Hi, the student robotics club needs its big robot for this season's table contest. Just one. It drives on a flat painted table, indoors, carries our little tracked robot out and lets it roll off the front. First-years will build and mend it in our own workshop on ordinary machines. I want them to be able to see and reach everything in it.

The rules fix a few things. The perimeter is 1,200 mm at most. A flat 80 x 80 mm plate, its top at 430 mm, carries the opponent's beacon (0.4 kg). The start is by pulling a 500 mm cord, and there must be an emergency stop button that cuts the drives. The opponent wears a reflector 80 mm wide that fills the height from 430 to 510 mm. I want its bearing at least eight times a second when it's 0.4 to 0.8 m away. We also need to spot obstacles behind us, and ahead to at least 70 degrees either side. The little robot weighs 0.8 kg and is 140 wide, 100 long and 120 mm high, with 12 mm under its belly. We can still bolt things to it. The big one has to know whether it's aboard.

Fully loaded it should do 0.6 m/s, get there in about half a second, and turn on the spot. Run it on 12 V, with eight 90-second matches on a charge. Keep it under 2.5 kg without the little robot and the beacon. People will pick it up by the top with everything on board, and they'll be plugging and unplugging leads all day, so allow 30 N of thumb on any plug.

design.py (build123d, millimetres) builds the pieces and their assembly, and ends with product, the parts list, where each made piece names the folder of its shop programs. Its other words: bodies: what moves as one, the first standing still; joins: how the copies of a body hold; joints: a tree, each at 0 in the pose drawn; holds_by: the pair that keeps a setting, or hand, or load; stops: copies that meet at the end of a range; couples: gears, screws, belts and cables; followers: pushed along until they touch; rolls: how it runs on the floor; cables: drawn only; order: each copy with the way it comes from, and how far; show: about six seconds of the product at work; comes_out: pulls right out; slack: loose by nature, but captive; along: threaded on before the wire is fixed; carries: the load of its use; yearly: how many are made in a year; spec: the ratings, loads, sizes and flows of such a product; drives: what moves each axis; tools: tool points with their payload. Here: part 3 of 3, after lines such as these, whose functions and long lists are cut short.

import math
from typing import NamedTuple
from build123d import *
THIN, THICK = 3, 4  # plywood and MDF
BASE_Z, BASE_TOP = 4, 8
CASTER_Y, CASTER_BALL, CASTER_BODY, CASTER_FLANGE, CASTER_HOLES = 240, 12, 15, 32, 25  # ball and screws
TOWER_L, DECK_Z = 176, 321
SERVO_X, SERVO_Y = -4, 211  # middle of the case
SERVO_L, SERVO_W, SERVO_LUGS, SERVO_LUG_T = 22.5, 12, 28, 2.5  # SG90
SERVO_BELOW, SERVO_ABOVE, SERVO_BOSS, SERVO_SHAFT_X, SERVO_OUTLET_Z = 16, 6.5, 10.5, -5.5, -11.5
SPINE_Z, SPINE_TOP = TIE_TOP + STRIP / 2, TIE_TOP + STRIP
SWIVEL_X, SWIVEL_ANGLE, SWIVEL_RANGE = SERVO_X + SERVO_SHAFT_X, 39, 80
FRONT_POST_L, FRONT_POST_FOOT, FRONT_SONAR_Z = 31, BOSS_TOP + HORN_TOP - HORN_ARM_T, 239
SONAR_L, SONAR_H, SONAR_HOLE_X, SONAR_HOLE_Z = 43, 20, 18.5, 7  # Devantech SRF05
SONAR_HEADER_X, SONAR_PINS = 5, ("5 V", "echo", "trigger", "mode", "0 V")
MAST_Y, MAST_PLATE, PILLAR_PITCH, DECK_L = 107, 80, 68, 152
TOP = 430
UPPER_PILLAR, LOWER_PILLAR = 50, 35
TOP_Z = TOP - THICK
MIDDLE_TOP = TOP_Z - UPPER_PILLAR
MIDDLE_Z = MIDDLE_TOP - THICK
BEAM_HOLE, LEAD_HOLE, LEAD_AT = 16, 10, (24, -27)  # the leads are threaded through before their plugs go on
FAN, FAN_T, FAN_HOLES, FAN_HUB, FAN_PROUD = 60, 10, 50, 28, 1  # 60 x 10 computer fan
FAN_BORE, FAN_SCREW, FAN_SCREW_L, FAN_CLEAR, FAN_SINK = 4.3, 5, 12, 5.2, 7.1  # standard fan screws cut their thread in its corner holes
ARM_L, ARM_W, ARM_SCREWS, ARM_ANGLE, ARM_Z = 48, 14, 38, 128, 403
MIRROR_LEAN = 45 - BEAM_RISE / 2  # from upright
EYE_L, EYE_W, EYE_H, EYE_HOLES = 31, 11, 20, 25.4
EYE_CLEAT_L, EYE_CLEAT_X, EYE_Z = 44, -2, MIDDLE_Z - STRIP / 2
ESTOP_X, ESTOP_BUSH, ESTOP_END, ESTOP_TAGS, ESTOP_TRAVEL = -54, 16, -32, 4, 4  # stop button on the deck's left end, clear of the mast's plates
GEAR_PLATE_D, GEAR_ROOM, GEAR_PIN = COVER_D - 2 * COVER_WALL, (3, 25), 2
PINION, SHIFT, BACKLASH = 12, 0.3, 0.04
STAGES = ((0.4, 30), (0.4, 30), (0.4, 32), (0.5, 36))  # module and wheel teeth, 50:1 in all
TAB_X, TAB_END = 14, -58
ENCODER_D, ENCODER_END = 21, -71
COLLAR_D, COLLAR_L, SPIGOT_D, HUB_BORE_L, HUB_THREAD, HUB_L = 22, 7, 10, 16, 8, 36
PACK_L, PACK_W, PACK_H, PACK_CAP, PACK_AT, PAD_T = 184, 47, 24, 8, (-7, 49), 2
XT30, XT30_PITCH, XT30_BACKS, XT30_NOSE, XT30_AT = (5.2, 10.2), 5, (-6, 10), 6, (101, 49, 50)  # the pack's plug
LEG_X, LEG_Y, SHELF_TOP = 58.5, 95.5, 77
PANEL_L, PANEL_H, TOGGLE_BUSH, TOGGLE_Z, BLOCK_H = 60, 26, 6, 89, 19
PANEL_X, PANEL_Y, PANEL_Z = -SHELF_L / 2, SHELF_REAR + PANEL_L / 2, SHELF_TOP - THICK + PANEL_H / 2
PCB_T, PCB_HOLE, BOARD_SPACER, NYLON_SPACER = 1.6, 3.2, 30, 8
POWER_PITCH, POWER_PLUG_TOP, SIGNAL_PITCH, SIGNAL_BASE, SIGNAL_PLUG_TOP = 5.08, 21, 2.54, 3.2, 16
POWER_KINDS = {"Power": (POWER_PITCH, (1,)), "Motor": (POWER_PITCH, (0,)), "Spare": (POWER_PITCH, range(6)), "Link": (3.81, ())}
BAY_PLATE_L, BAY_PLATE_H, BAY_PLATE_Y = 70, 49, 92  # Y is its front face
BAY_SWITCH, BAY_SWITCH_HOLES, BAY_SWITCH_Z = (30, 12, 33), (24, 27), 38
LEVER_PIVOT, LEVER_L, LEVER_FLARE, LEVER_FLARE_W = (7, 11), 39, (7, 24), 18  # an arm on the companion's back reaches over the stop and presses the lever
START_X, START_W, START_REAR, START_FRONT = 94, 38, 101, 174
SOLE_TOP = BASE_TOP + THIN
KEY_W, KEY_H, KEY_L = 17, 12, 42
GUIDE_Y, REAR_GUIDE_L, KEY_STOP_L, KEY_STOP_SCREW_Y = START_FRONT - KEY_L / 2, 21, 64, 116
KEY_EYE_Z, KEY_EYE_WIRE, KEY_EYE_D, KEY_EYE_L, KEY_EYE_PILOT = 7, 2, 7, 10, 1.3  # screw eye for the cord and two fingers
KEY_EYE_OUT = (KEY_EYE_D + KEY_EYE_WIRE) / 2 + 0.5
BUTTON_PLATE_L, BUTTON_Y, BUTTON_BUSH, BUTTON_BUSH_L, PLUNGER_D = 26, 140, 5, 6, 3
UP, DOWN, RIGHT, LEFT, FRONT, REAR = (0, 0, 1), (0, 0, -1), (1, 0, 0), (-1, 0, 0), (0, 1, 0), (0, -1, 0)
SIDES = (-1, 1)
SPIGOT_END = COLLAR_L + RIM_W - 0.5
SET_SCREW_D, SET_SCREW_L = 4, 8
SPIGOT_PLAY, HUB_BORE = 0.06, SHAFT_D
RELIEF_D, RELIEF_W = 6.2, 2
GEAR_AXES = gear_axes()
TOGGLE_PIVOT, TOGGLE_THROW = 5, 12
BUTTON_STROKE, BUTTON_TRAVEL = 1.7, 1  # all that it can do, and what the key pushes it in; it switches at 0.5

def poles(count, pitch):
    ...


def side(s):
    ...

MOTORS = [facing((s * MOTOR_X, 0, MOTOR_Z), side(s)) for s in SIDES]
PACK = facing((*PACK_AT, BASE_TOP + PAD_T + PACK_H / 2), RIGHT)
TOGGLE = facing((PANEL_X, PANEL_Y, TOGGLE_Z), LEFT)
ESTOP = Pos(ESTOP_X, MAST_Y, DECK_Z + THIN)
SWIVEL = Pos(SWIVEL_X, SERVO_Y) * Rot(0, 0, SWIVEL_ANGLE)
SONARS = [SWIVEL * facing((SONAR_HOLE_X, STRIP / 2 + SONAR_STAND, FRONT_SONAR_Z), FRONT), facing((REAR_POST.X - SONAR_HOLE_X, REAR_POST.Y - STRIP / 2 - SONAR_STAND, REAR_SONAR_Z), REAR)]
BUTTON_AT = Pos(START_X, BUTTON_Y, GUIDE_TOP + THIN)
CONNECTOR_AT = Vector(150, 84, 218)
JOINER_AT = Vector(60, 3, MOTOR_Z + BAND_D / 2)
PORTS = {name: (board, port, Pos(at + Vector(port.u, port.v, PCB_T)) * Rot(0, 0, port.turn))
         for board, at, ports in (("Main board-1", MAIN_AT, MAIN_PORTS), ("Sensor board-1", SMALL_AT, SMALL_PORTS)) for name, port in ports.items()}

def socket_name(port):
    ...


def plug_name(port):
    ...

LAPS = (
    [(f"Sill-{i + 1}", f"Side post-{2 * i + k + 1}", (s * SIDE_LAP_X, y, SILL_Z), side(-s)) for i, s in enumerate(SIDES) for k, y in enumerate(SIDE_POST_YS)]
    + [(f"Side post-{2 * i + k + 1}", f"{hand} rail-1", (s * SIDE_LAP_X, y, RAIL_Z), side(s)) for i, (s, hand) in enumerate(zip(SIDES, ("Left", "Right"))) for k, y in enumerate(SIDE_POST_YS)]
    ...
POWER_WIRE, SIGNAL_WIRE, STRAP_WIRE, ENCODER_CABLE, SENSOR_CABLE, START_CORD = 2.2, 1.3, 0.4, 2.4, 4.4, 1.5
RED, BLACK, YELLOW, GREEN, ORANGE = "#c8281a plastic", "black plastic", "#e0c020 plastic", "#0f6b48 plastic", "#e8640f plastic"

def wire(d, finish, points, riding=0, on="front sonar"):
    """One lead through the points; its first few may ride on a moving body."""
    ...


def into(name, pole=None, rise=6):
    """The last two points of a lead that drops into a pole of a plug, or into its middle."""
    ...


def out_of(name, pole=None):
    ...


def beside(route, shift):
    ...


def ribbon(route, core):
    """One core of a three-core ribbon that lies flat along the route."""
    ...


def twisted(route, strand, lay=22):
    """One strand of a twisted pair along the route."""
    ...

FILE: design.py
def tag(motor, s):
    """The last two points of a lead that drops onto a motor's solder tag."""
    return [(MOTORS[motor] * Pos(s * TAB_X, up, TAB_END + 1.5)).position for up in (10, 2)]


def encoder_outlet(motor):
    return [(MOTORS[motor] * Pos(0, ENCODER_D / 2 + 1.5 + up, ENCODER_END + 8)).position for up in (0, 8)]


def sonar_pin(sonar, name, outs=(0, 4)):
    """The front sonar's leads leave its header backward, the rear one's upward."""
    x = SONAR_HEADER_X + poles(len(SONAR_PINS), SIGNAL_PITCH)[SONAR_PINS.index(name)][0]
    return [(SONARS[sonar] * (Pos(x, SONAR_H / 2 + out, -2) if sonar else Pos(x, 6, -4 - out))).position for out in outs]


def mode_strap(sonar):
    """Tied to 0 V, the mode pin makes the sonar give its echo on the trigger lead."""
    (mode, over_mode), (zero, over_zero) = (sonar_pin(sonar, name, (0, 1)) for name in ("mode", "0 V"))
    return [mode, over_mode, (over_mode + over_zero) / 2 + (over_mode - mode) * SIGNAL_PITCH / 2, over_zero, zero]


def swivel_loop(pole):
    """A front sonar lead turns with the sonar until it is behind the post; the loop at the left rear gives it slack."""
    return sonar_pin(0, SONAR_LEADS[pole]) + [(SWIVEL * Pos(x - 2.5 * pole, y, z)).position for x, y, z in ((14, -11, 243), (3.5, -21, 237))]


def start_cord(radius=8, turns=10):
    """The contest's 500 mm, tied to the key's eye and rolled into a hank beside the companion's way."""
    knot = Vector(START_X, START_FRONT + KEY_EYE_OUT + KEY_EYE_D / 2, SOLE_TOP + KEY_EYE_Z)
    middle, pitch = Vector(START_X + radius, knot.Y + 12, BASE_TOP + radius + START_CORD / 2), START_CORD + 0.1
    return [knot, knot + Vector(1, 7, 2)] + [middle + Vector(0, pitch * k / 8, radius).rotate(Axis.Y, 45 * k) for k in range(8 * turns)]


def toggle_tag(s):
    return [(TOGGLE * Pos(0, s * 2.4, z)).position for z in (-14, -22)]


def estop_tag(s):
    return [(ESTOP * Pos(0, s * ESTOP_TAGS, z)).position for z in (ESTOP_END, ESTOP_END - 6)]


def pack_outlet(s):
    return [(PACK * Pos(s * 2, 0, PACK_L / 2 - 1 + out)).position for out in (0, 6)]


def pack_plug(s, half):
    """A pole of the pack's plug (0) or of its socket (1), and a point straight behind it."""
    return [Vector(XT30_AT) + Vector(0, s * XT30_PITCH / 2, XT30_BACKS[half] + (2 * half - 1) * out) for out in (0, 6)]


def down_the_mast(k):
    """Six leads share the holes in the middle plate and the deck."""
    spot = Vector(LEAD_AT[0], MAST_Y + LEAD_AT[1]) + Vector(1.6, 0).rotate(Axis.Z, 60 * k)
    return [spot + Vector(0, 0, z) for z in (MIDDLE_TOP + 4, MIDDLE_Z - 6, DECK_Z + 9, DECK_Z - 5)] + beside(MAST_DROP, Vector(2.2, 0).rotate(Axis.Z, 60 * k))


SONAR_LEADS = ("5 V", "trigger", "0 V")
SERVO_OUTLET = Vector(SERVO_X - SERVO_L / 2, SERVO_Y, SPINE_TOP + SERVO_OUTLET_Z)
SERVO_RUN = [SERVO_OUTLET, SERVO_OUTLET + Vector(-8, 0, 0), (-32, 205, 196), (-33, 192, 201), (-32, 177, 201), (-27, 155, 195), (-8, 145, 193), (30, 138, 193), (60, 134, 194), (100, 136, 201), (120, 143, 202)]
SWITCH_RUN = [(-25, 40, 90), (8, 52, 91), (26, 65, 93), (29, 80, 100), (29, 83, 120), (28, 78, 134)]
ESTOP_RUN = [(-56, 104, 270), (-59, 100, 225), (-59, 96, 170), (-56, 89, 145), (-48, 79, 137)]
MAST_DROP = [(5, 89, 282), (-9, 87, 258), (-12, 82, 232), (-13, 80, 195), (-14, 78, 155)]
FRONT_SONAR_RUN = [(-4, 164, 214), (-14, 135, 207), (-32, 95, 226), (-45, 58, 238), (-77, 30, 231), (-96, 17, 217), (-101, 14, 200), (-92, 7, 186), (-74, 4, 187), (-54, 8, 195), (-34, 15, 190), (-20, 24, 160)]
REAR_SONAR_RUN = [(4, -6, 247), (2, 10, 245), (0, 30, 225), (-1, 38, 201), (-4, 32, 170)]
LINK_RUN = [(104, 98, 204), (78, 101, 203), (48, 104, 199), (32, 100, 190), (29, 88, 165)]
BEACON_SPLICE = Vector(102, 90, 338)
BEACON_TAIL = [(114, 86, 337), (134, 82, 333), (161, 77, 309), (168, 76, 283), (161, 80, 255)]

# Supply: 12 V 2 Ah NiMH pack with its own 7 A fuse -> XT30 -> "battery" plug -> 7.5 A fuse -> 15 A MOSFET with soft start, both on the main board.
#   The main switch and the stop button are in series on the main board. Their pairs to "switch" and "stop" carry 3 mA: either one, opened, turns that MOSFET off and, by a second path, holds the controller in reset and so both bridges off.
#   12 V, 6.2 A at most: two bridges of four MOSFETs (5 A), each held to 2.7 A by a comparator on its shunt; two idle LMD18200 for tools; "fan" behind 0.3 A; "link power" behind 1.1 A.
#   5 V, 0.14 A, from the main board's 7805, which sheds 1 W: PIC18F46K22, encoders, sonars, index sensor.
#   5 V, 1 A, from the sensor board's step-down converter: the servo alone.
# Left motor: bridge Q4 to Q7, "left motor" plug, red and green 0.75 mm2. Right motor: bridge Q8 to Q11, "right motor" plug, yellow and green 0.75 mm2.
#   Each bridge has its own complementary hardware PWM, both ways. It brakes by lowering the duty, never by shorting, so the same limit holds then.
#   The suppressor across each motor is 10 nF and no more: the bridge recharges it through the shunt at every edge, and a larger one trips the limit.
# Encoders: four-core cables to "left encoder" and "right encoder". Index sensor: three leads to "index".
# Fan: 12 V, ground and its 25 kHz speed input to "fan"; the index sensor closes the loop at 600 rpm.
# Sonars: three leads each to "front sonar" and "rear sonar", and a strap from mode to 0 V. Bay and start switches: pairs to "bay" and "start".
# Servo: three leads to "servo" on the sensor board. Beacon sensor, 12 V: orange cable, splice and inline connector to "beacon". "link" carries both their signals.
CABLES = [
    *[wire(POWER_WIRE, colour, [*pack_outlet(s), (98, PACK_AT[1] + s * XT30_PITCH / 2, 27), *pack_plug(s, 0)[::-1]]) for s, colour in ((1, RED), (-1, BLACK))],
    wire(POWER_WIRE, RED, [*pack_plug(1, 1), (96, 51, 81), (80, 50, 89), (45, 42, 90), (22, 18, 90), (14, -2, 98), (14, -6, 114), (17, -3, 135), (21, 5, 144), *into("battery", 0)]),
    wire(POWER_WIRE, BLACK, [*pack_plug(-1, 1), (96, 38, 80), (80, 22, 89), (48, 4, 92), (34, -5, 110), (30, -3, 135), (29, 5, 144), *into("battery", 1)]),
    *[wire(SIGNAL_WIRE, colour, [*toggle_tag(1 - 2 * k), *beside(SWITCH_RUN, (2 * k - 1, 0.5 - k, 0)), *into("switch", k)]) for k, colour in enumerate((RED, BLACK))],
    *[wire(SIGNAL_WIRE, colour, [*estop_tag(2 * k - 1), *beside(ESTOP_RUN, (k, 2 * k, 0)), *into("stop", 5 * k)]) for k, colour in enumerate((RED, BLACK))],
    wire(POWER_WIRE, YELLOW, [*out_of("right motor", 0), (64, 5, 144), (58, -3, 135), (50, -4, 112), (34, -7, 84), (22, 2, 60), *tag(1, 1)]),
    wire(POWER_WIRE, GREEN, [*out_of("right motor", 1), (69, 4, 145), (63, -5, 134), (54, -7, 108), (41, -11, 82), (24, -15, 58), *tag(1, -1)]),
    wire(POWER_WIRE, RED, [*out_of("left motor", 1), (63, 20, 146), (79, 17, 138), (89, 8, 115), (100, 0, 97), (98, -6, 77), (80, -8, 60), (50, -6, 57), (29, -3, 60), (8, -4, 56), (-8, -11, 53), *tag(0, 1)]),
    wire(POWER_WIRE, GREEN, [*out_of("left motor", 0), (45, 4, 150), (20, -9, 146), (-6, -5, 128), (-15, -3, 100), (6, -5, 79), (32, 1, 62), JOINER_AT + Vector(-16, 0, 5), JOINER_AT + Vector(-9, 0, 5)]),
    wire(POWER_WIRE, RED, [JOINER_AT + Vector(9, 0, 5), JOINER_AT + Vector(15, 0, 5), (83, 11, 57), (72, 20, 58), (40, 17, 58), (4, 15, 58), (-13, 14, 52), *tag(0, -1)]),
    wire(ENCODER_CABLE, BLACK, [*encoder_outlet(0), (-6, -6, 68), (12, -12, 100), (25, -11, 135), (33, 10, 156), (40, 48, 146), *into("left encoder")]),
    wire(ENCODER_CABLE, GREEN, [*encoder_outlet(1), (9, -10, 59), (1, -21, 42), (-9, -27, 16), (-1, -30, 11), (4, -28, 32), (20, -19, 64), (38, -13, 100), (46, -10, 137), (51, 12, 157), (56, 48, 146), *into("right encoder")]),
    *[wire(SIGNAL_WIRE, colour, [*beside([(24, 77, 421), (24, 73, 421), (24, 69, 412), (24, 75, 394)], (1.5 * k, 0, 0)), *down_the_mast(k), *into("fan", pole)]) for k, (pole, colour) in enumerate(((0, RED), (1, BLACK), (4, BLACK)))],
    *[wire(SIGNAL_WIRE, colour, [(13 + 2 * k, 74, 406), (13 + 2 * k, 74, 401), (18 + 2 * k, 75, 391), *down_the_mast(3 + k), *into("index", k)]) for k, colour in enumerate((RED, ORANGE, BLACK))],
    *[wire(SIGNAL_WIRE, colour, [*swivel_loop(pole), *twisted(FRONT_SONAR_RUN, k), *into("front sonar", pole)], 4) for k, (pole, colour) in enumerate(((0, RED), (2, BLACK)))],
    wire(SIGNAL_WIRE, YELLOW, [*swivel_loop(1), (-12, 165, 215), (-24, 140, 204), (-26, 100, 197), (-24, 55, 190), (-17, 32, 160), *into("front sonar", 1)], 4),
    *[wire(SIGNAL_WIRE, colour, [*sonar_pin(1, SONAR_LEADS[k]), *beside(REAR_SONAR_RUN, (2 * k - 2, 0, 0)), *into("rear sonar", k)]) for k, colour in enumerate((RED, YELLOW, BLACK))],
    wire(STRAP_WIRE, BLACK, mode_strap(0), 5), wire(STRAP_WIRE, BLACK, mode_strap(1)),
    *[wire(SIGNAL_WIRE, colour, [*ribbon(SERVO_RUN, core), *into("servo", pole)]) for core, (pole, colour) in enumerate(((1, ORANGE), (0, RED), (2, BLACK)))],
    *[wire(SIGNAL_WIRE, colour, [*out_of("supply", k), *twisted([(117, 111, 207), (90, 112, 208), (50, 112, 204), (31, 104, 190), (28, 75, 150), (34, 40, 152), (39, 22, 147)], k), *into("link power", k)]) for k, colour in enumerate((RED, BLACK))],
    *[wire(SIGNAL_WIRE, colour, [*out_of("signals", k), *twisted(LINK_RUN, k), *into("link", k)]) for k, colour in enumerate((ORANGE, BLACK))],
    *[wire(SIGNAL_WIRE, colour, [(START_X, BUTTON_Y + 5 * k - 2.5, 40), (START_X, BUTTON_Y + 5 * k - 2.5, 47), (95 + k, 136 + 2 * k, 66), (88 + k, 122 + 2 * k, 95), (66 + k, 98 + 2 * k, 126), (52 + 2 * k, 80, 137), *into("start", k)]) for k, colour in enumerate((ORANGE, BLACK))],
    *[wire(SIGNAL_WIRE, BLACK, [(9 + 3 * k, 96, 54.5), (9 + 3 * k, 96, 62), (9 + 3 * k, 94, 95), (5 + 3 * k, 87, 128), (1 + 3 * k, 78, 137), *into("bay", k)]) for k in range(2)],
    wire(SENSOR_CABLE, ORANGE, [(EYE_L / 2 + 12, MAST_Y, EYE_Z - 11), (40, MAST_Y, EYE_Z - 11), (60, 104, 354), (80, 98, 347), BEACON_SPLICE]),
    *[wire(SIGNAL_WIRE, colour, [BEACON_SPLICE + Vector(0, 0, 1.3 * k - 1.3), *beside(BEACON_TAIL, (1.2 * k - 1.2, 0, 1.2 * k - 1.2)), *beside([CONNECTOR_AT + Vector(0, 0, z) for z in (13, 6)], (2.5 * k - 2.5, 0, 0))]) for k, colour in enumerate((RED, BLACK, YELLOW))],
    # The lead from it down to the sensor board
    *[wire(SIGNAL_WIRE, colour, [*beside([CONNECTOR_AT + Vector(0, 0, z) for z in (-6, -11)] + [(147, 93, 199), (141, 113, 201)], (2.5 * k - 2.5, 0, 0)), *into("beacon", k)]) for k, colour in enumerate((RED, BLACK, YELLOW))],
    wire(START_CORD, "#c9a877 plastic", start_cord(), len(start_cord()), "start key"),
]


# ================================================================ product
def n(name, *numbers):
    return [f"{name}-{k}" for k in numbers]


def first(name, count):
    return n(name, *range(1, count + 1))


def made(material, finish, *names):
    return {name: {"folder": name.lower().replace(" ", "_"), "material": material, "finish": finish} for name in names}


def standard(code, *names):
    return {name: {"bought": code, "finish": "zinc steel"} for name in names}


def unit(code, parts):
    """The parts of one bought unit: name -> (material, finish, grams)."""
    return {name: {"bought": code, "material": material, "finish": finish, "grams": grams} for name, (material, finish, grams) in parts.items()}

def connector(port):
    """The socket of a port and, if it is used, its plug."""
    if port.power:
        socket, plug, amps = ("MCV 1.5", "MC 1.5", 8) if port.pitch < POWER_PITCH else ("MSTBVA 2.5", "MSTB 2.5", 12)
        coding = "".join(f" {pole + 1}" for pole in POWER_KINDS[port.power][1] if pole < port.poles)
        rating, size = f"{port.poles} way, {amps} A" + (coding and f", coded at{coding}"), port.poles * (port.pitch / POWER_PITCH) ** 2
        halves = [(f"Phoenix {socket} socket, {rating}", socket_name(port), "#2f8f3a plastic", 0.45 * size), (f"Phoenix {plug} plug, {rating}", plug_name(port), "#1f6a34 plastic", 1.65 * size)]
    else:
        halves = [(f"Molex KK 254 header, {port.poles} way", socket_name(port), "#d8d2b8 plastic", 0.15 * port.poles), (f"Molex KK 254 plug, {port.poles} way", plug_name(port), "black plastic", 0.2 * port.poles)]
    return {k: v for code, name, finish, grams in halves[:1 + port.plugged] for k, v in unit(code, {name: ("PA6", finish, round(grams, 2))}).items()}


def thread(male, start, end, d=3, pitch=0.5):
    return {"male": male, "d": d, "pitch": pitch, "from": list(start), "to": list(end)}


def put(names, way=UP, travel=30):
    return {"put": [names] if isinstance(names, str) else names, "from": list(way), "travel": travel}


def group(name, start, *steps):
    return {"group": name, "steps": [{"put": [start] if isinstance(start, str) else start}, *steps]}


def dowels(*members):
    """Steps that glue the dowels into the first batten of each lap whose second batten is named."""
    laps = [(f"Dowel-{k + 1}", way) for k, (_, second, _, way) in enumerate(LAPS) if second in members]
    return [put([name for name, w in laps if w == way], way, 15) for way in dict.fromkeys(w for _, w in laps)]


def port_copies():
    """For each port: its board, the copy of its socket and the copy of its plug, if it has one."""
    seen, found = [], []
    for board, port, _ in PORTS.values():
        names = [socket_name(port)] + [plug_name(port)] * port.plugged
        seen += names
        found.append((board, *(f"{name}-{seen.count(name)}" for name in names)))
    return found


def on_board(board, column):
    return [row[column] for row in port_copies() if row[0] == board and len(row) > column]


def gearmotor(k):
    once = ("Motor foot", "Motor can", "Brush cap", "Armature", "Gearbox frame", "First gear", "Second gear", "Third gear", "Output shaft", "Output bush", "Gearbox lid", "Gearbox sleeve")
    return [f"{name}-{k}" for name in once] + [c for name in ("Motor magnet", "Brush", "Rotor bush") for c in n(name, 2 * k - 1, 2 * k)] + n("Winding", 3 * k - 2, 3 * k - 1, 3 * k)


def sonar(k):
    return [f"Sonar board-{k}", *n("Transducer", 2 * k - 1, 2 * k), *n("Transducer mesh", 2 * k - 1, 2 * k)]


HANDS = [(1, -1, "left"), (2, 1, "right")]
GEAR_TRAIN = [("rotor", "Armature"), ("first gear", "First gear"), ("second gear", "Second gear"), ("third gear", "Third gear"), ("wheel", "Output shaft")]
GEARMOTOR = "MFA 919D gearmotor: RE-540 motor 12 V 21 W with rear shaft and 50:1 spur gearbox"
PINE, PLY, MDF = ("pine", "pine"), ("plywood", "plywood"), ("MDF", "MDF")
ALONG_ARM = Vector(RIGHT).rotate(Axis.Y, MIRROR_LEAN).rotate(Axis.Z, ARM_ANGLE)
LOOKING = Vector(FRONT).rotate(Axis.Z, SWIVEL_ANGLE)
ALONG_TOGGLE = Vector(LEFT).rotate(Axis.Y, -TOGGLE_THROW)

PIECES = {
    **made(*PINE, "Sill", "Side post", "Left rail", "Right rail", "Cross rail", "Board bearer", "Left runner", "Right runner", "Tower post", "Deck cleat", "Rear tie", "Front tie", "Spine", "Outrigger",
           "Front sonar post", "Rear sonar post", "Sensor cleat", "Shelf leg", "Shelf bearer", "Panel block", "Bay stop", "Key guide", "Rear guide", "Key stop", "Key bridge", "Start key", "Mirror block", "Lead saddle"),
    **made(*MDF, "Base plate", "Shelf", "Bay plate"),
    **made(*PLY, "Deck", "Middle plate", "Top plate", "Switch panel", "Rotor bar", "Mirror arm", "Key sole", "Button plate"),
    **made("aluminium 6061-T6", "aluminium", "Wheel hub", "Wheel washer", "Angle bracket"),
    **made("brass C360", "brass", "Balance slug"),
    **made("acetal (POM)", "black plastic", "Wheel rim"),
    **made("foam", "white plastic", "Motor shim"),
    **unit("bare printed circuit board 150 x 72 x 1.6, to the club's layout", {"Main board": ("FR4", "#14763c plastic", 32.7)}),
    **unit("bare printed circuit board 54 x 58 x 1.6, to the club's layout", {"Sensor board": ("FR4", "#14763c plastic", 9.4)}),
    **unit(GEARMOTOR, {
        "Motor foot": ("steel", "zinc steel", 28), "Motor can": ("steel", "zinc steel", 66), "Motor magnet": ("ferrite", "dark grey paint", 19), "Brush cap": ("PA6", "grey plastic", 7),
        "Brush": ("carbon", "black paint", 0.4), "Rotor bush": ("sintered bronze", "bronze", 0.6), "Armature": ("steel", "steel", 36), "Winding": ("copper", "copper", 5),
        "Gearbox frame": ("zinc", "zinc steel", 18), "First gear": ("steel", "steel", 3.5), "Second gear": ("steel", "steel", 3.5), "Third gear": ("steel", "steel", 5),
        "Output shaft": ("steel", "steel", 16), "Output bush": ("sintered bronze", "bronze", 1.8), "Gearbox lid": ("zinc", "zinc steel", 17), "Gearbox sleeve": ("ABS", "#d8260f plastic", 5)}),
    **unit("magnetic quadrature encoder 5 V, 12 counts a turn, for 3.2 mm shaft", {"Encoder housing": ("ABS", "black plastic", 5), "Encoder disc": ("ferrite", "dark grey paint", 2)}),
    **unit("ceramic capacitor 10 nF 50 V", {"Suppressor": ("copper", "#b9772a plastic", 0.3)}),
    **unit("model tyre 50 x 19", {"Tyre": ("rubber", "#4a4d52 rubber", 16)}),
    **unit("ball transfer unit, 12 mm ball, flange with two M3 holes", {"Caster housing": ("steel", "zinc steel", 24), "Caster ball": ("steel", "chrome", 7)}),
    **unit("NiMH battery pack 12 V 2 Ah, 10 cells 4/5 sub-C, with 7 A resettable fuse", {"Battery sleeve": ("PVC", "#2a2823 plastic", 12), "Battery cap": ("ABS", "black plastic", 5), "Cell stick": ("steel", "steel", 170)}),
    **unit("XT30 female connector, 15 A", {"Battery plug": ("PA6", "black plastic", 1)}),
    **unit("XT30 male connector, 15 A", {"Battery socket": ("PA6", "black plastic", 1)}),
    **unit("self-adhesive hook-and-loop tape 20 x 120", {"Battery pad": ("felt", "black plastic", 2)}),
    **unit("toggle switch MTS-101, 3 A DC", {"Main switch": ("steel", "chrome", 4), "Main switch lever": ("brass", "chrome", 0.7)}),
    **unit("emergency stop button for 16 mm hole, latching, one break contact", {"Stop button": ("PA6", "black plastic", 10), "Stop button head": ("PA6", RED, 5)}),
    **unit("panel nut M16 x 1", {"Stop button nut": ("steel", "zinc steel", 2)}),
    **unit("lever microswitch 3 A", {"Bay switch": ("PA6", "black plastic", 14), "Bay switch lever": ("PA6", "black plastic", 1)}),
    **unit("miniature push switch 1 A", {"Start switch": ("ABS", "#b01c14 plastic", 2), "Start plunger": ("acetal (POM)", "black plastic", 0.1)}),
    **unit("hobby servo SG90, 5 V 0.15 N m", {"Servo": ("ABS", "#141c5c plastic", 8.5), "Servo shaft": ("PA6", "white plastic", 0.7)}),
    **unit("two-arm horn for SG90, 20 splines", {"Servo horn": ("PA6", "white plastic", 0.2)}),
    **unit("ultrasonic range sensor SRF05, 5 V 30 mA", {"Sonar board": ("FR4", "#0d5a34 paint", 4), "Transducer": ("aluminium", "aluminium", 2), "Transducer mesh": ("steel", "grey paint", 0.2)}),
    **unit("brushless fan motor 60 x 60 x 10 with PWM speed input, 500 to 3000 rpm, 12 V 1.2 W", {"Fan frame": ("PBT-GF30", "black plastic", 18), "Fan rotor": ("PBT-GF30", "black plastic", 9)}),
    **unit("glass mirror 18 x 22 x 1.5", {"Mirror": ("glass", "chrome", 1.5)}),
    **unit("reflective optical sensor 5 V 20 mA", {"Index sensor": ("ABS", "black plastic", 2)}),
    **unit("retro-reflective photoelectric sensor, 0.5 ms, 10 to 30 V 30 mA", {"Beacon sensor": ("ABS", "#2456a0 plastic", 14)}),
    **unit("inline connector, 3 way, 2.54 pitch", {"Lead connector": ("PA6", "black plastic", 0.6)}),
    **unit("strip connector, 1 way, 6 A", {"Lead joiner": ("PA6", "#e6e0cc plastic", 2.5)}),
    **{k: v for _, port, _ in PORTS.values() for k, v in connector(port).items()},
    **unit("steel screw eye 2 x 10", {"Key eye": ("steel", "zinc steel", 0.7)}),
    **unit("fan screw 5 x 12, countersunk", {"Fan screw": ("steel", "zinc steel", 1.6)}),
    **unit("beech dowel 4 x 12", {"Dowel": ("beech", "beech", 0.1)}),
    **unit("nylon spacer 6 x 3.2 x 8", {"Nylon spacer": ("PA6", "white plastic", 0.2)}),
    **unit("nylon spacer 6 x 3.2 x 3", {"Sonar spacer": ("PA6", "white plastic", 0.1)}),
    **unit("hexagon spacer M3 x 30, female", {"Board spacer": ("steel", "zinc steel", 5)}),
    **unit("hexagon spacer M3 x 65, female", {"Shelf post": ("brass", "brass", 13)}),
    **unit("hexagon spacer M3 x 35, male-female", {"Lower pillar": ("brass", "brass", 6)}),
    **unit("hexagon spacer M3 x 50, female", {"Upper pillar": ("steel", "steel", 9)}),
    **standard("ISO10642 M3x20", "Sill bolt"),
    **standard("ISO10642 M3x10", "Foot bolt", "Bracket bolt", "Post screw", "Top screw"),
    **standard("ISO10642 M3x8", "Caster screw"),
    **standard("ISO10642 M2x16", "Arm bolt"),
    **standard("ISO7045 M3x25", "Mast bolt", "Sensor bolt"),
    **standard("ISO7045 M3x20", "Sonar bolt"),
    **standard("ISO7045 M3x8", "Spacer screw", "Bay plate bolt"),
    **standard("ISO4762 M3x8", "Board screw"),
    **standard("ISO7045 M2x20", "Bay switch bolt"),
    **standard("ISO7045 M2x12", "Servo bolt"),
    **standard("WOOD 2.5x16", "Stop screw", "Guide screw"),
    **standard("WOOD 2.5x10", "Shelf screw"),
    **standard("TAPPING 2.2x13", "Block screw"),
    **standard("TAPPING 2.2x6.5", "Horn screw"),
    **standard("TAPPING 2.9x16", "Sensor board screw"),
    **standard("ISO4026 M4x8", "Set screw"),  # with threadlocker
    **standard("ISO2338 2x8", "Drive pin", "Deck pin", "Cleat pin", "Block pin"),
    **standard("MAGNET 4x3", "Key magnet"),
    **standard("ISO4032 M2", "Bay switch nut", "Servo nut", "Arm nut"),  # the arm's with threadlocker
    **standard("ISO4032 M3", "Sill nut", "Bracket nut", "Sonar nut", "Mast nut", "Sensor nut"),
    **standard("ISO10511 M3", "Foot nut"),
    **standard("ISO4032 M8", "Wheel nut"),  # 3 N m on the acetal rim, with threadlocker
    **standard("ISO4035 M6x0.75", "Switch nut"),
}
THREADS = {
    "Wheel hub": [thread(True, (0, 0, HUB_L), (0, 0, SPIGOT_END + RELIEF_W), HUB_THREAD, 1.25), thread(False, (0, COLLAR_D / 2, COLLAR_L / 2), (0, HUB_BORE / 2, COLLAR_L / 2), SET_SCREW_D, 0.7)],
    "Caster housing": [thread(False, (s * CASTER_HOLES / 2, 0, 2), (s * CASTER_HOLES / 2, 0, 5)) for s in SIDES],
    "Fan screw": [thread(True, (0, 0, -FAN_SCREW_L), (0, 0, -2), FAN_SCREW, -1.6)],
    "Key eye": [thread(True, (0, 0, -KEY_EYE_L), (0, 0, 0), KEY_EYE_WIRE, -0.9)],
    "Main switch": [thread(True, (0, 0, 8), (0, 0, 0), TOGGLE_BUSH, 0.75)],
    "Stop button": [thread(True, (0, 0, -12), (0, 0, 0), ESTOP_BUSH, 1)],
    "Stop button nut": [thread(False, (0, 0, 0), (0, 0, 3), ESTOP_BUSH, 1)],
    **{name: [thread(False, (0, 0, 0), (0, 0, 9)), thread(False, (0, 0, length), (0, 0, length - 9))]
       for name, length in (("Board spacer", BOARD_SPACER), ("Upper pillar", UPPER_PILLAR), ("Shelf post", SHELF_TOP - THICK - BASE_TOP))},
    "Lower pillar": [thread(False, (0, 0, 0), (0, 0, 12)), thread(True, (0, 0, LOWER_PILLAR + 10), (0, 0, LOWER_PILLAR))],
}

GLUED = [
    *[pair for k, (a, b, _, _) in enumerate(LAPS) for pair in ((a, b), (f"Dowel-{k + 1}", a), (f"Dowel-{k + 1}", b))],
    *[(f"Tower post-{k + 1}", f"Cross rail-{k % 2 + 1}") for k in range(4)],
    *[("Deck-1", name) for name in first("Deck cleat", 2) + n("Tower post", 1, 3)],
    *[("Switch panel-1", name) for name in ["Shelf-1", *first("Panel block", 2)]],
    *[(guide, name) for guide in first("Key guide", 2) for name in ("Key sole-1", "Button plate-1", "Key bridge-2")],
    *[(guide, name) for guide in first("Rear guide", 2) for name in ("Key sole-1", "Key bridge-1")],
    ("Key stop-1", "Key sole-1"), ("Key magnet-1", "Key sole-1"), ("Key magnet-2", "Start key-1"),
    *[pair for k in (1, 2) for pair in ((f"Deck pin-{k}", f"Deck cleat-{k}"), (f"Cleat pin-{k}", "Sensor cleat-1"), (f"Block pin-{k}", "Mirror block-1"))],
    *[(f"Encoder housing-{k}", f"Brush cap-{k}") for k in (1, 2)],
    *[(cap, "Battery sleeve-1") for cap in first("Battery cap", 2)],  # the pack's maker shrinks its sleeve onto them
    ("Battery pad-1", "Base plate-1"), ("Battery pad-1", "Battery sleeve-1"),  # each half of the tape is stuck on, and they part between
    ("Shelf-1", "Shelf bearer-1"), ("Start switch-1", "Button plate-1"), ("Sensor cleat-1", "Middle plate-1"), ("Index sensor-1", "Top plate-1"),
    ("Front sonar post-1", "Servo horn-1"), ("Rotor bar-1", "Fan rotor-1"), ("Balance slug-1", "Mirror arm-1"), ("Mirror block-1", "Mirror arm-1"), ("Mirror-1", "Mirror block-1"),
    ("Lead saddle-1", "Motor can-2"), ("Lead joiner-1", "Motor can-2"), ("Motor shim-1", "Motor foot-1"),
]
PRESSED = [
    *[(f"{a}-{k}", f"{b}-{k}") for k in (1, 2) for a, b in (("Tyre", "Wheel rim"), ("Drive pin", "Wheel hub"), ("Encoder disc", "Armature"))],
    *[row[1:] for row in port_copies() if len(row) == 3], ("Battery plug-1", "Battery socket-1"),  # plugs hold by their sprung contacts
]
SOLDERED = [row[:2] for row in port_copies()] + [(f"Suppressor-{k}", f"Brush cap-{k}") for k in (1, 2)]

ORDER = [
    {"put": ["Base plate-1"]},
    put(["Caster housing-1", "Caster ball-1"]), put(first("Caster screw", 2), DOWN),
    *[step for k, s, hand in HANDS for step in (
        group(f"{hand} wheel", f"Wheel rim-{k}", put(f"Tyre-{k}", side(s))),
        group(f"{hand} hub", f"Wheel hub-{k}", put(f"Drive pin-{k}", side(s))),
        group(f"{hand} drive", gearmotor(k), put(f"Suppressor-{k}", DOWN), put([f"Encoder housing-{k}", f"Encoder disc-{k}"], side(-s))),
        put(f"@{hand} drive", UP, 60), put(n("Foot nut", 4 * k - 3, 4 * k - 1), REAR), put(n("Foot nut", 4 * k - 2, 4 * k), FRONT), put(n("Foot bolt", *range(4 * k - 3, 4 * k + 1)), DOWN),
        put(f"@{hand} hub", side(s)), put(f"Set screw-{k}"), put(f"@{hand} wheel", side(s), 40), put(f"Wheel washer-{k}", side(s)), put(f"Wheel nut-{k}", side(s)))],
    put(["Lead saddle-1", "Lead joiner-1"]), put("Motor shim-1", REAR),
    # To be charged, the pack is unplugged, peeled off its pad, turned on edge and drawn out through the left side frame
    put("Battery pad-1"), put(["Battery sleeve-1", *first("Battery cap", 2), *first("Cell stick", 2)], UP, 50),

    group("switch panel", "Switch panel-1", {"put": ["Main switch-1", "Main switch lever-1"], "path": [[8.2, 0, 0], list(-15 * ALONG_TOGGLE)]},
          {"put": ["Switch nut-1"], "path": [[-5.2, 0, 0], list(15 * ALONG_TOGGLE)]}),
    group("shelf", "Shelf bearer-2", *dowels(*first("Shelf leg", 2)), put(first("Shelf leg", 2), FRONT), *dowels("Shelf bearer-1"), put("Shelf bearer-1", REAR),
          put("Shelf-1"), put(n("Shelf screw", 1, 2, 3)), put(first("Panel block", 2)), put(first("Block screw", 2), DOWN), put("@switch panel", LEFT),
          put(first("Board spacer", 6)), put(first("Spacer screw", 6), DOWN), put("Shelf post-1", DOWN), put("Spacer screw-7")),
    put("@shelf", UP, 120), put([*n("Shelf screw", 4, 5, 6), "Post screw-1"], DOWN),
    group("main board", "Main board-1", put(on_board("Main board-1", 1))),
    put("@main board"), put(first("Board screw", 6)), put(on_board("Main board-1", 2)),

    group("bay switch", "Bay plate-1", put(["Bay switch-1", "Bay switch lever-1"], FRONT), put(first("Bay switch bolt", 4), FRONT), put(first("Bay switch nut", 4), REAR),
          put(first("Angle bracket", 2), FRONT), put(first("Bay plate bolt", 2), FRONT), put(n("Bracket nut", 3, 4), REAR)),
    put("@bay switch", FRONT, 60), put(first("Bracket bolt", 2), DOWN), put(n("Bracket nut", 1, 2)),
    put("Bay stop-1"), put(first("Stop screw", 2), DOWN),
    group("start block", "Key sole-1", put("Key magnet-1"), put([*first("Key guide", 2), *first("Rear guide", 2), "Key stop-1"]), put(first("Key bridge", 2)), put("Button plate-1"), put(["Start switch-1", "Start plunger-1"])),
    put("@start block"), put(first("Guide screw", 3), DOWN),
    group("start key", "Start key-1", put("Key magnet-2", DOWN), put("Key eye-1", FRONT)), put("@start key", FRONT, 110),

    *[step for k, s, hand in HANDS for step in (
        group(f"{hand} side", f"Sill-{k}", *dowels(*n("Side post", 2 * k - 1, 2 * k)), put(n("Side post", 2 * k - 1, 2 * k), side(-s)),
              *dowels(f"{hand.title()} rail-1"), put(f"{hand.title()} rail-1", side(s))),
        put(f"@{hand} side", UP, 60), put(n("Sill bolt", 2 * k - 1, 2 * k), DOWN), put(n("Sill nut", 2 * k - 1, 2 * k)))],
    *dowels(*first("Cross rail", 2)), put(first("Cross rail", 2)), *dowels("Board bearer-1"), put("Board bearer-1", DOWN, 12), *dowels("Left runner-1", "Right runner-1"),
    *[step for k, s, hand in HANDS for step in (
        group(f"{hand} tower", f"{hand.title()} runner-1", *dowels(*n("Tower post", 2 * k - 1, 2 * k)), put(n("Tower post", 2 * k - 1, 2 * k), side(s)),
              *dowels(f"Deck cleat-{k}"), put(f"Deck cleat-{k}", side(s))),
        put(f"@{hand} tower", UP, 50))],
    *dowels("Rear tie-1", "Front tie-1"), put(["Rear tie-1", "Front tie-1"]), *dowels("Spine-1", "Outrigger-1"), put(["Spine-1", "Outrigger-1"]),
    group("sensor board", "Sensor board-1", put(on_board("Sensor board-1", 1))),
    put(first("Nylon spacer", 4)), put("@sensor board"), put(first("Sensor board screw", 4)), put(on_board("Sensor board-1", 2)),
    group("rear sonar", sonar(2), put("Sonar bolt-2", REAR), put("Sonar spacer-2", FRONT), put("Rear sonar post-1", FRONT), put("Sonar nut-2", FRONT)),
    *dowels("Rear sonar post-1"), put("@rear sonar", RIGHT, 12),
    put(["Servo-1", "Servo shaft-1"], FRONT), put(first("Servo nut", 2), DOWN, 12), put(first("Servo bolt", 2)),
    # The post is glued to the horn on the bench, and goes onto the spline with the servo at its middle
    group("sonar post", "Servo horn-1", put("Front sonar post-1")), put("@sonar post"), put("Horn screw-1", UP, 45),
    group("front sonar", sonar(1), put("Sonar bolt-1", LOOKING), put("Sonar spacer-1", -LOOKING)), put("@front sonar", LOOKING), put("Sonar nut-1", -LOOKING),

    group("rotor bar", "Rotor bar-1", put(first("Arm bolt", 2)), put(n("Arm nut", 1, 2), DOWN)),
    group("mirror block", "Mirror block-1", put(first("Block pin", 2)), put("Mirror-1", ALONG_ARM)),
    group("mirror head", "@rotor bar", put(n("Arm nut", 3, 4), DOWN), put("Mirror arm-1", DOWN), put(n("Arm nut", 5, 6), DOWN), put("Balance slug-1", DOWN), put("@mirror block", DOWN)),
    group("scanner", "Top plate-1", put(["Fan frame-1", "Fan rotor-1"], DOWN), put(first("Fan screw", 4)), put("Index sensor-1", DOWN), put("@mirror head", DOWN)),
    group("sensor", "Sensor cleat-1", put("Beacon sensor-1", FRONT), put(first("Sensor bolt", 2), FRONT), put(first("Sensor nut", 2), REAR), put(first("Cleat pin", 2))),
    group("middle plate", "Middle plate-1", put("@sensor", DOWN)),
    group("mast", "Deck-1", put(["Stop button-1", "Stop button head-1"], UP, 40), put("Stop button nut-1", DOWN), put(first("Mast bolt", 4), DOWN), put(n("Mast nut", 1, 2, 3, 4)), put(n("Mast nut", 5, 6, 7, 8)), put(first("Lower pillar", 4)),
          put("@middle plate", UP, 40), put(first("Upper pillar", 4)), put("@scanner", UP, 50), put(first("Top screw", 4))),
    put(first("Deck pin", 2)), put("@mast"), put("Lead connector-1", RIGHT), put("Battery socket-1", RIGHT, 15), put("Battery plug-1", DOWN, 8),
]

product = {
    "name": "Gousse, wooden contest robot with beacon tower",
    "yearly": 1,
    "pieces": {name: {**piece, **({"threads": THREADS[name]} if name in THREADS else {})} for name, piece in PIECES.items()},
    "bodies": {
        "chassis": ["Base plate-1"],
        **{f"{hand} wheel": [f"{name}-{k}" for name in ("Output shaft", "Wheel hub", "Set screw", "Drive pin", "Wheel rim", "Tyre", "Wheel washer", "Wheel nut")] for k, _, hand in HANDS},
        **{f"{hand} {body}": [f"{name}-{k}"] for k, _, hand in HANDS for body, name in GEAR_TRAIN[1:4]},
        **{f"{hand} rotor": [f"Armature-{k}", f"Encoder disc-{k}", *n("Winding", 3 * k - 2, 3 * k - 1, 3 * k)] for k, _, hand in HANDS},
        "caster ball": ["Caster ball-1"],
        "front sonar": ["Servo shaft-1", "Servo horn-1", "Horn screw-1", "Front sonar post-1", *sonar(1), "Sonar bolt-1", "Sonar spacer-1", "Sonar nut-1"],
        "mirror": ["Fan rotor-1", "Rotor bar-1", *first("Arm bolt", 2), *first("Arm nut", 6), "Mirror arm-1", "Balance slug-1", *first("Block pin", 2), "Mirror block-1", "Mirror-1"],
        "toggle": ["Main switch lever-1"],
        "stop head": ["Stop button head-1"],
        "bay lever": ["Bay switch lever-1"],
        "start key": ["Start key-1", "Key magnet-2", "Key eye-1"],
        "start plunger": ["Start plunger-1"],
    },
    "joins": [[a, b, how] for how, pairs in (("glue", GLUED), ("press", PRESSED), ("solder", SOLDERED)) for a, b in pairs],
    "joints": [
        *[{"name": f"{hand} {body}", "type": "hinge", "on": "chassis", "moves": f"{hand} {body}", "at": list((MOTORS[k - 1] * Pos(axis) * Pos(0, 0, GEAR_ROOM[1] if body == "wheel" else 0)).position), "axis": RIGHT}
          for k, _, hand in HANDS for (body, _), axis in reversed(list(zip(GEAR_TRAIN, GEAR_AXES)))],
        # The ball rolls endlessly every way
        {"name": "caster", "type": "ball", "on": "chassis", "moves": "caster ball", "at": [0, CASTER_Y, CASTER_BALL / 2], "axis": UP, "range": [-180, 180], "slack": True},
        {"name": "sonar swivel", "type": "hinge", "on": "chassis", "moves": "front sonar", "at": [SWIVEL_X, SERVO_Y, FRONT_POST_FOOT], "axis": UP, "range": [s * SWIVEL_RANGE - SWIVEL_ANGLE for s in SIDES]},
        {"name": "mirror", "type": "hinge", "on": "chassis", "moves": "mirror", "at": [0, MAST_Y, TOP_Z - FAN_T / 2], "axis": UP},
        # The toggle stays by its own over-centre spring, the stop button by its latch, and the bay lever is returned by its switch's spring
        {"name": "main switch", "type": "hinge", "on": "chassis", "moves": "toggle", "at": [PANEL_X - TOGGLE_PIVOT, PANEL_Y, TOGGLE_Z], "axis": FRONT, "range": [0, 2 * TOGGLE_THROW], "holds_by": ["Main switch-1", "Main switch lever-1"]},
        {"name": "stop button", "type": "slide", "on": "chassis", "moves": "stop head", "at": list(ESTOP.position), "axis": UP, "range": [-ESTOP_TRAVEL, 0], "holds_by": ["Stop button-1", "Stop button head-1"]},
        {"name": "bay lever", "type": "hinge", "on": "chassis", "moves": "bay lever", "at": [0, BAY_PLATE_Y + LEVER_PIVOT[0], BAY_SWITCH_Z + LEVER_PIVOT[1]], "axis": RIGHT, "range": [0, 12], "holds_by": ["Bay switch-1", "Bay switch lever-1"]},
        {"name": "start key", "type": "slide", "on": "chassis", "moves": "start key", "at": [START_X, GUIDE_Y, SOLE_TOP + KEY_H / 2], "axis": FRONT, "range": [0, 100], "comes_out": True},
        {"name": "start plunger", "type": "slide", "on": "chassis", "moves": "start plunger", "at": list(BUTTON_AT.position), "axis": UP, "range": [-BUTTON_TRAVEL, BUTTON_STROKE - BUTTON_TRAVEL]},
    ],
    "stops": [{"joint": "start key", "at": 0, "between": ["Start key-1", "Key stop-1"]}],
    "followers": [{"joint": "start plunger", "between": ["Start plunger-1", "Start key-1"], "toward": -1}],
    "couples": [{"follows": f"{hand} {GEAR_TRAIN[i][0]}", "drive": f"{hand} {GEAR_TRAIN[i + 1][0]}", "ratio": -STAGES[i][1] / PINION, "between": [f"{GEAR_TRAIN[i][1]}-{k}", f"{GEAR_TRAIN[i + 1][1]}-{k}"]}
                for k, _, hand in HANDS for i in (3, 2, 1, 0)],
    # RE-540 at 12 V: 14.2 mN m and 13 400 rpm at the 2.7 A limit; 50:1 at 62%. Fully laden, 1.3 m/s2 takes 11 mN m, the rotor's own inertia included
    "drives": [
        *[{"joint": f"{hand} wheel", "by": [f"Motor can-{k}", f"Armature-{k}"], "rated": 0.44, "peak": 0.44, "speed": 1600} for k, _, hand in HANDS],
        {"joint": "sonar swivel", "by": ["Servo-1", "Servo shaft-1"], "rated": 0.05, "peak": 0.15, "speed": 500},
        {"joint": "mirror", "by": ["Fan frame-1", "Fan rotor-1"], "rated": 0.001, "peak": 0.002, "speed": 3600},
    ],
    "rolls": {"along": FRONT, "wheels": [["left wheel", "Tyre-1"], ["right wheel", "Tyre-2"]]},
    # No game tool is fitted: these are the companion robot in the bay and the opponent's beacon
    "tools": [{"on": "Base plate-1", "at": [0, 200, BASE_TOP], "payload_kg": 0.8}, {"on": "Top plate-1", "at": [0, MAST_Y, TOP], "payload_kg": 0.4}],
    "carries": [{"on": ["Base plate-1"], "newtons": 8}, {"on": ["Top plate-1"], "newtons": 4}],
    "cables": CABLES,
    "order": ORDER,
    "show": [
        {"move": {"start key": 100, "mirror": 360}, "seconds": 1},
        {"move": {"roll": 300, "mirror": 1080, "sonar swivel": 35}, "seconds": 2},
        {"move": {"mirror": 1620, "sonar swivel": -110}, "seconds": 1.2},
        {"move": {"roll": 0, "mirror": 2340, "sonar swivel": 0}, "seconds": 2},
    ],
    "spec": {"size": [300, 296, TOP], "grams": 2200, "volts": 12, "watts": 45, "ip": 0,
             "loads": [{"on": PORTS[name][0], "newtons": 30, "way": DOWN, "at": list(PORTS[name][2].position)} for name in ("right motor", "supply", "signals")]},
}
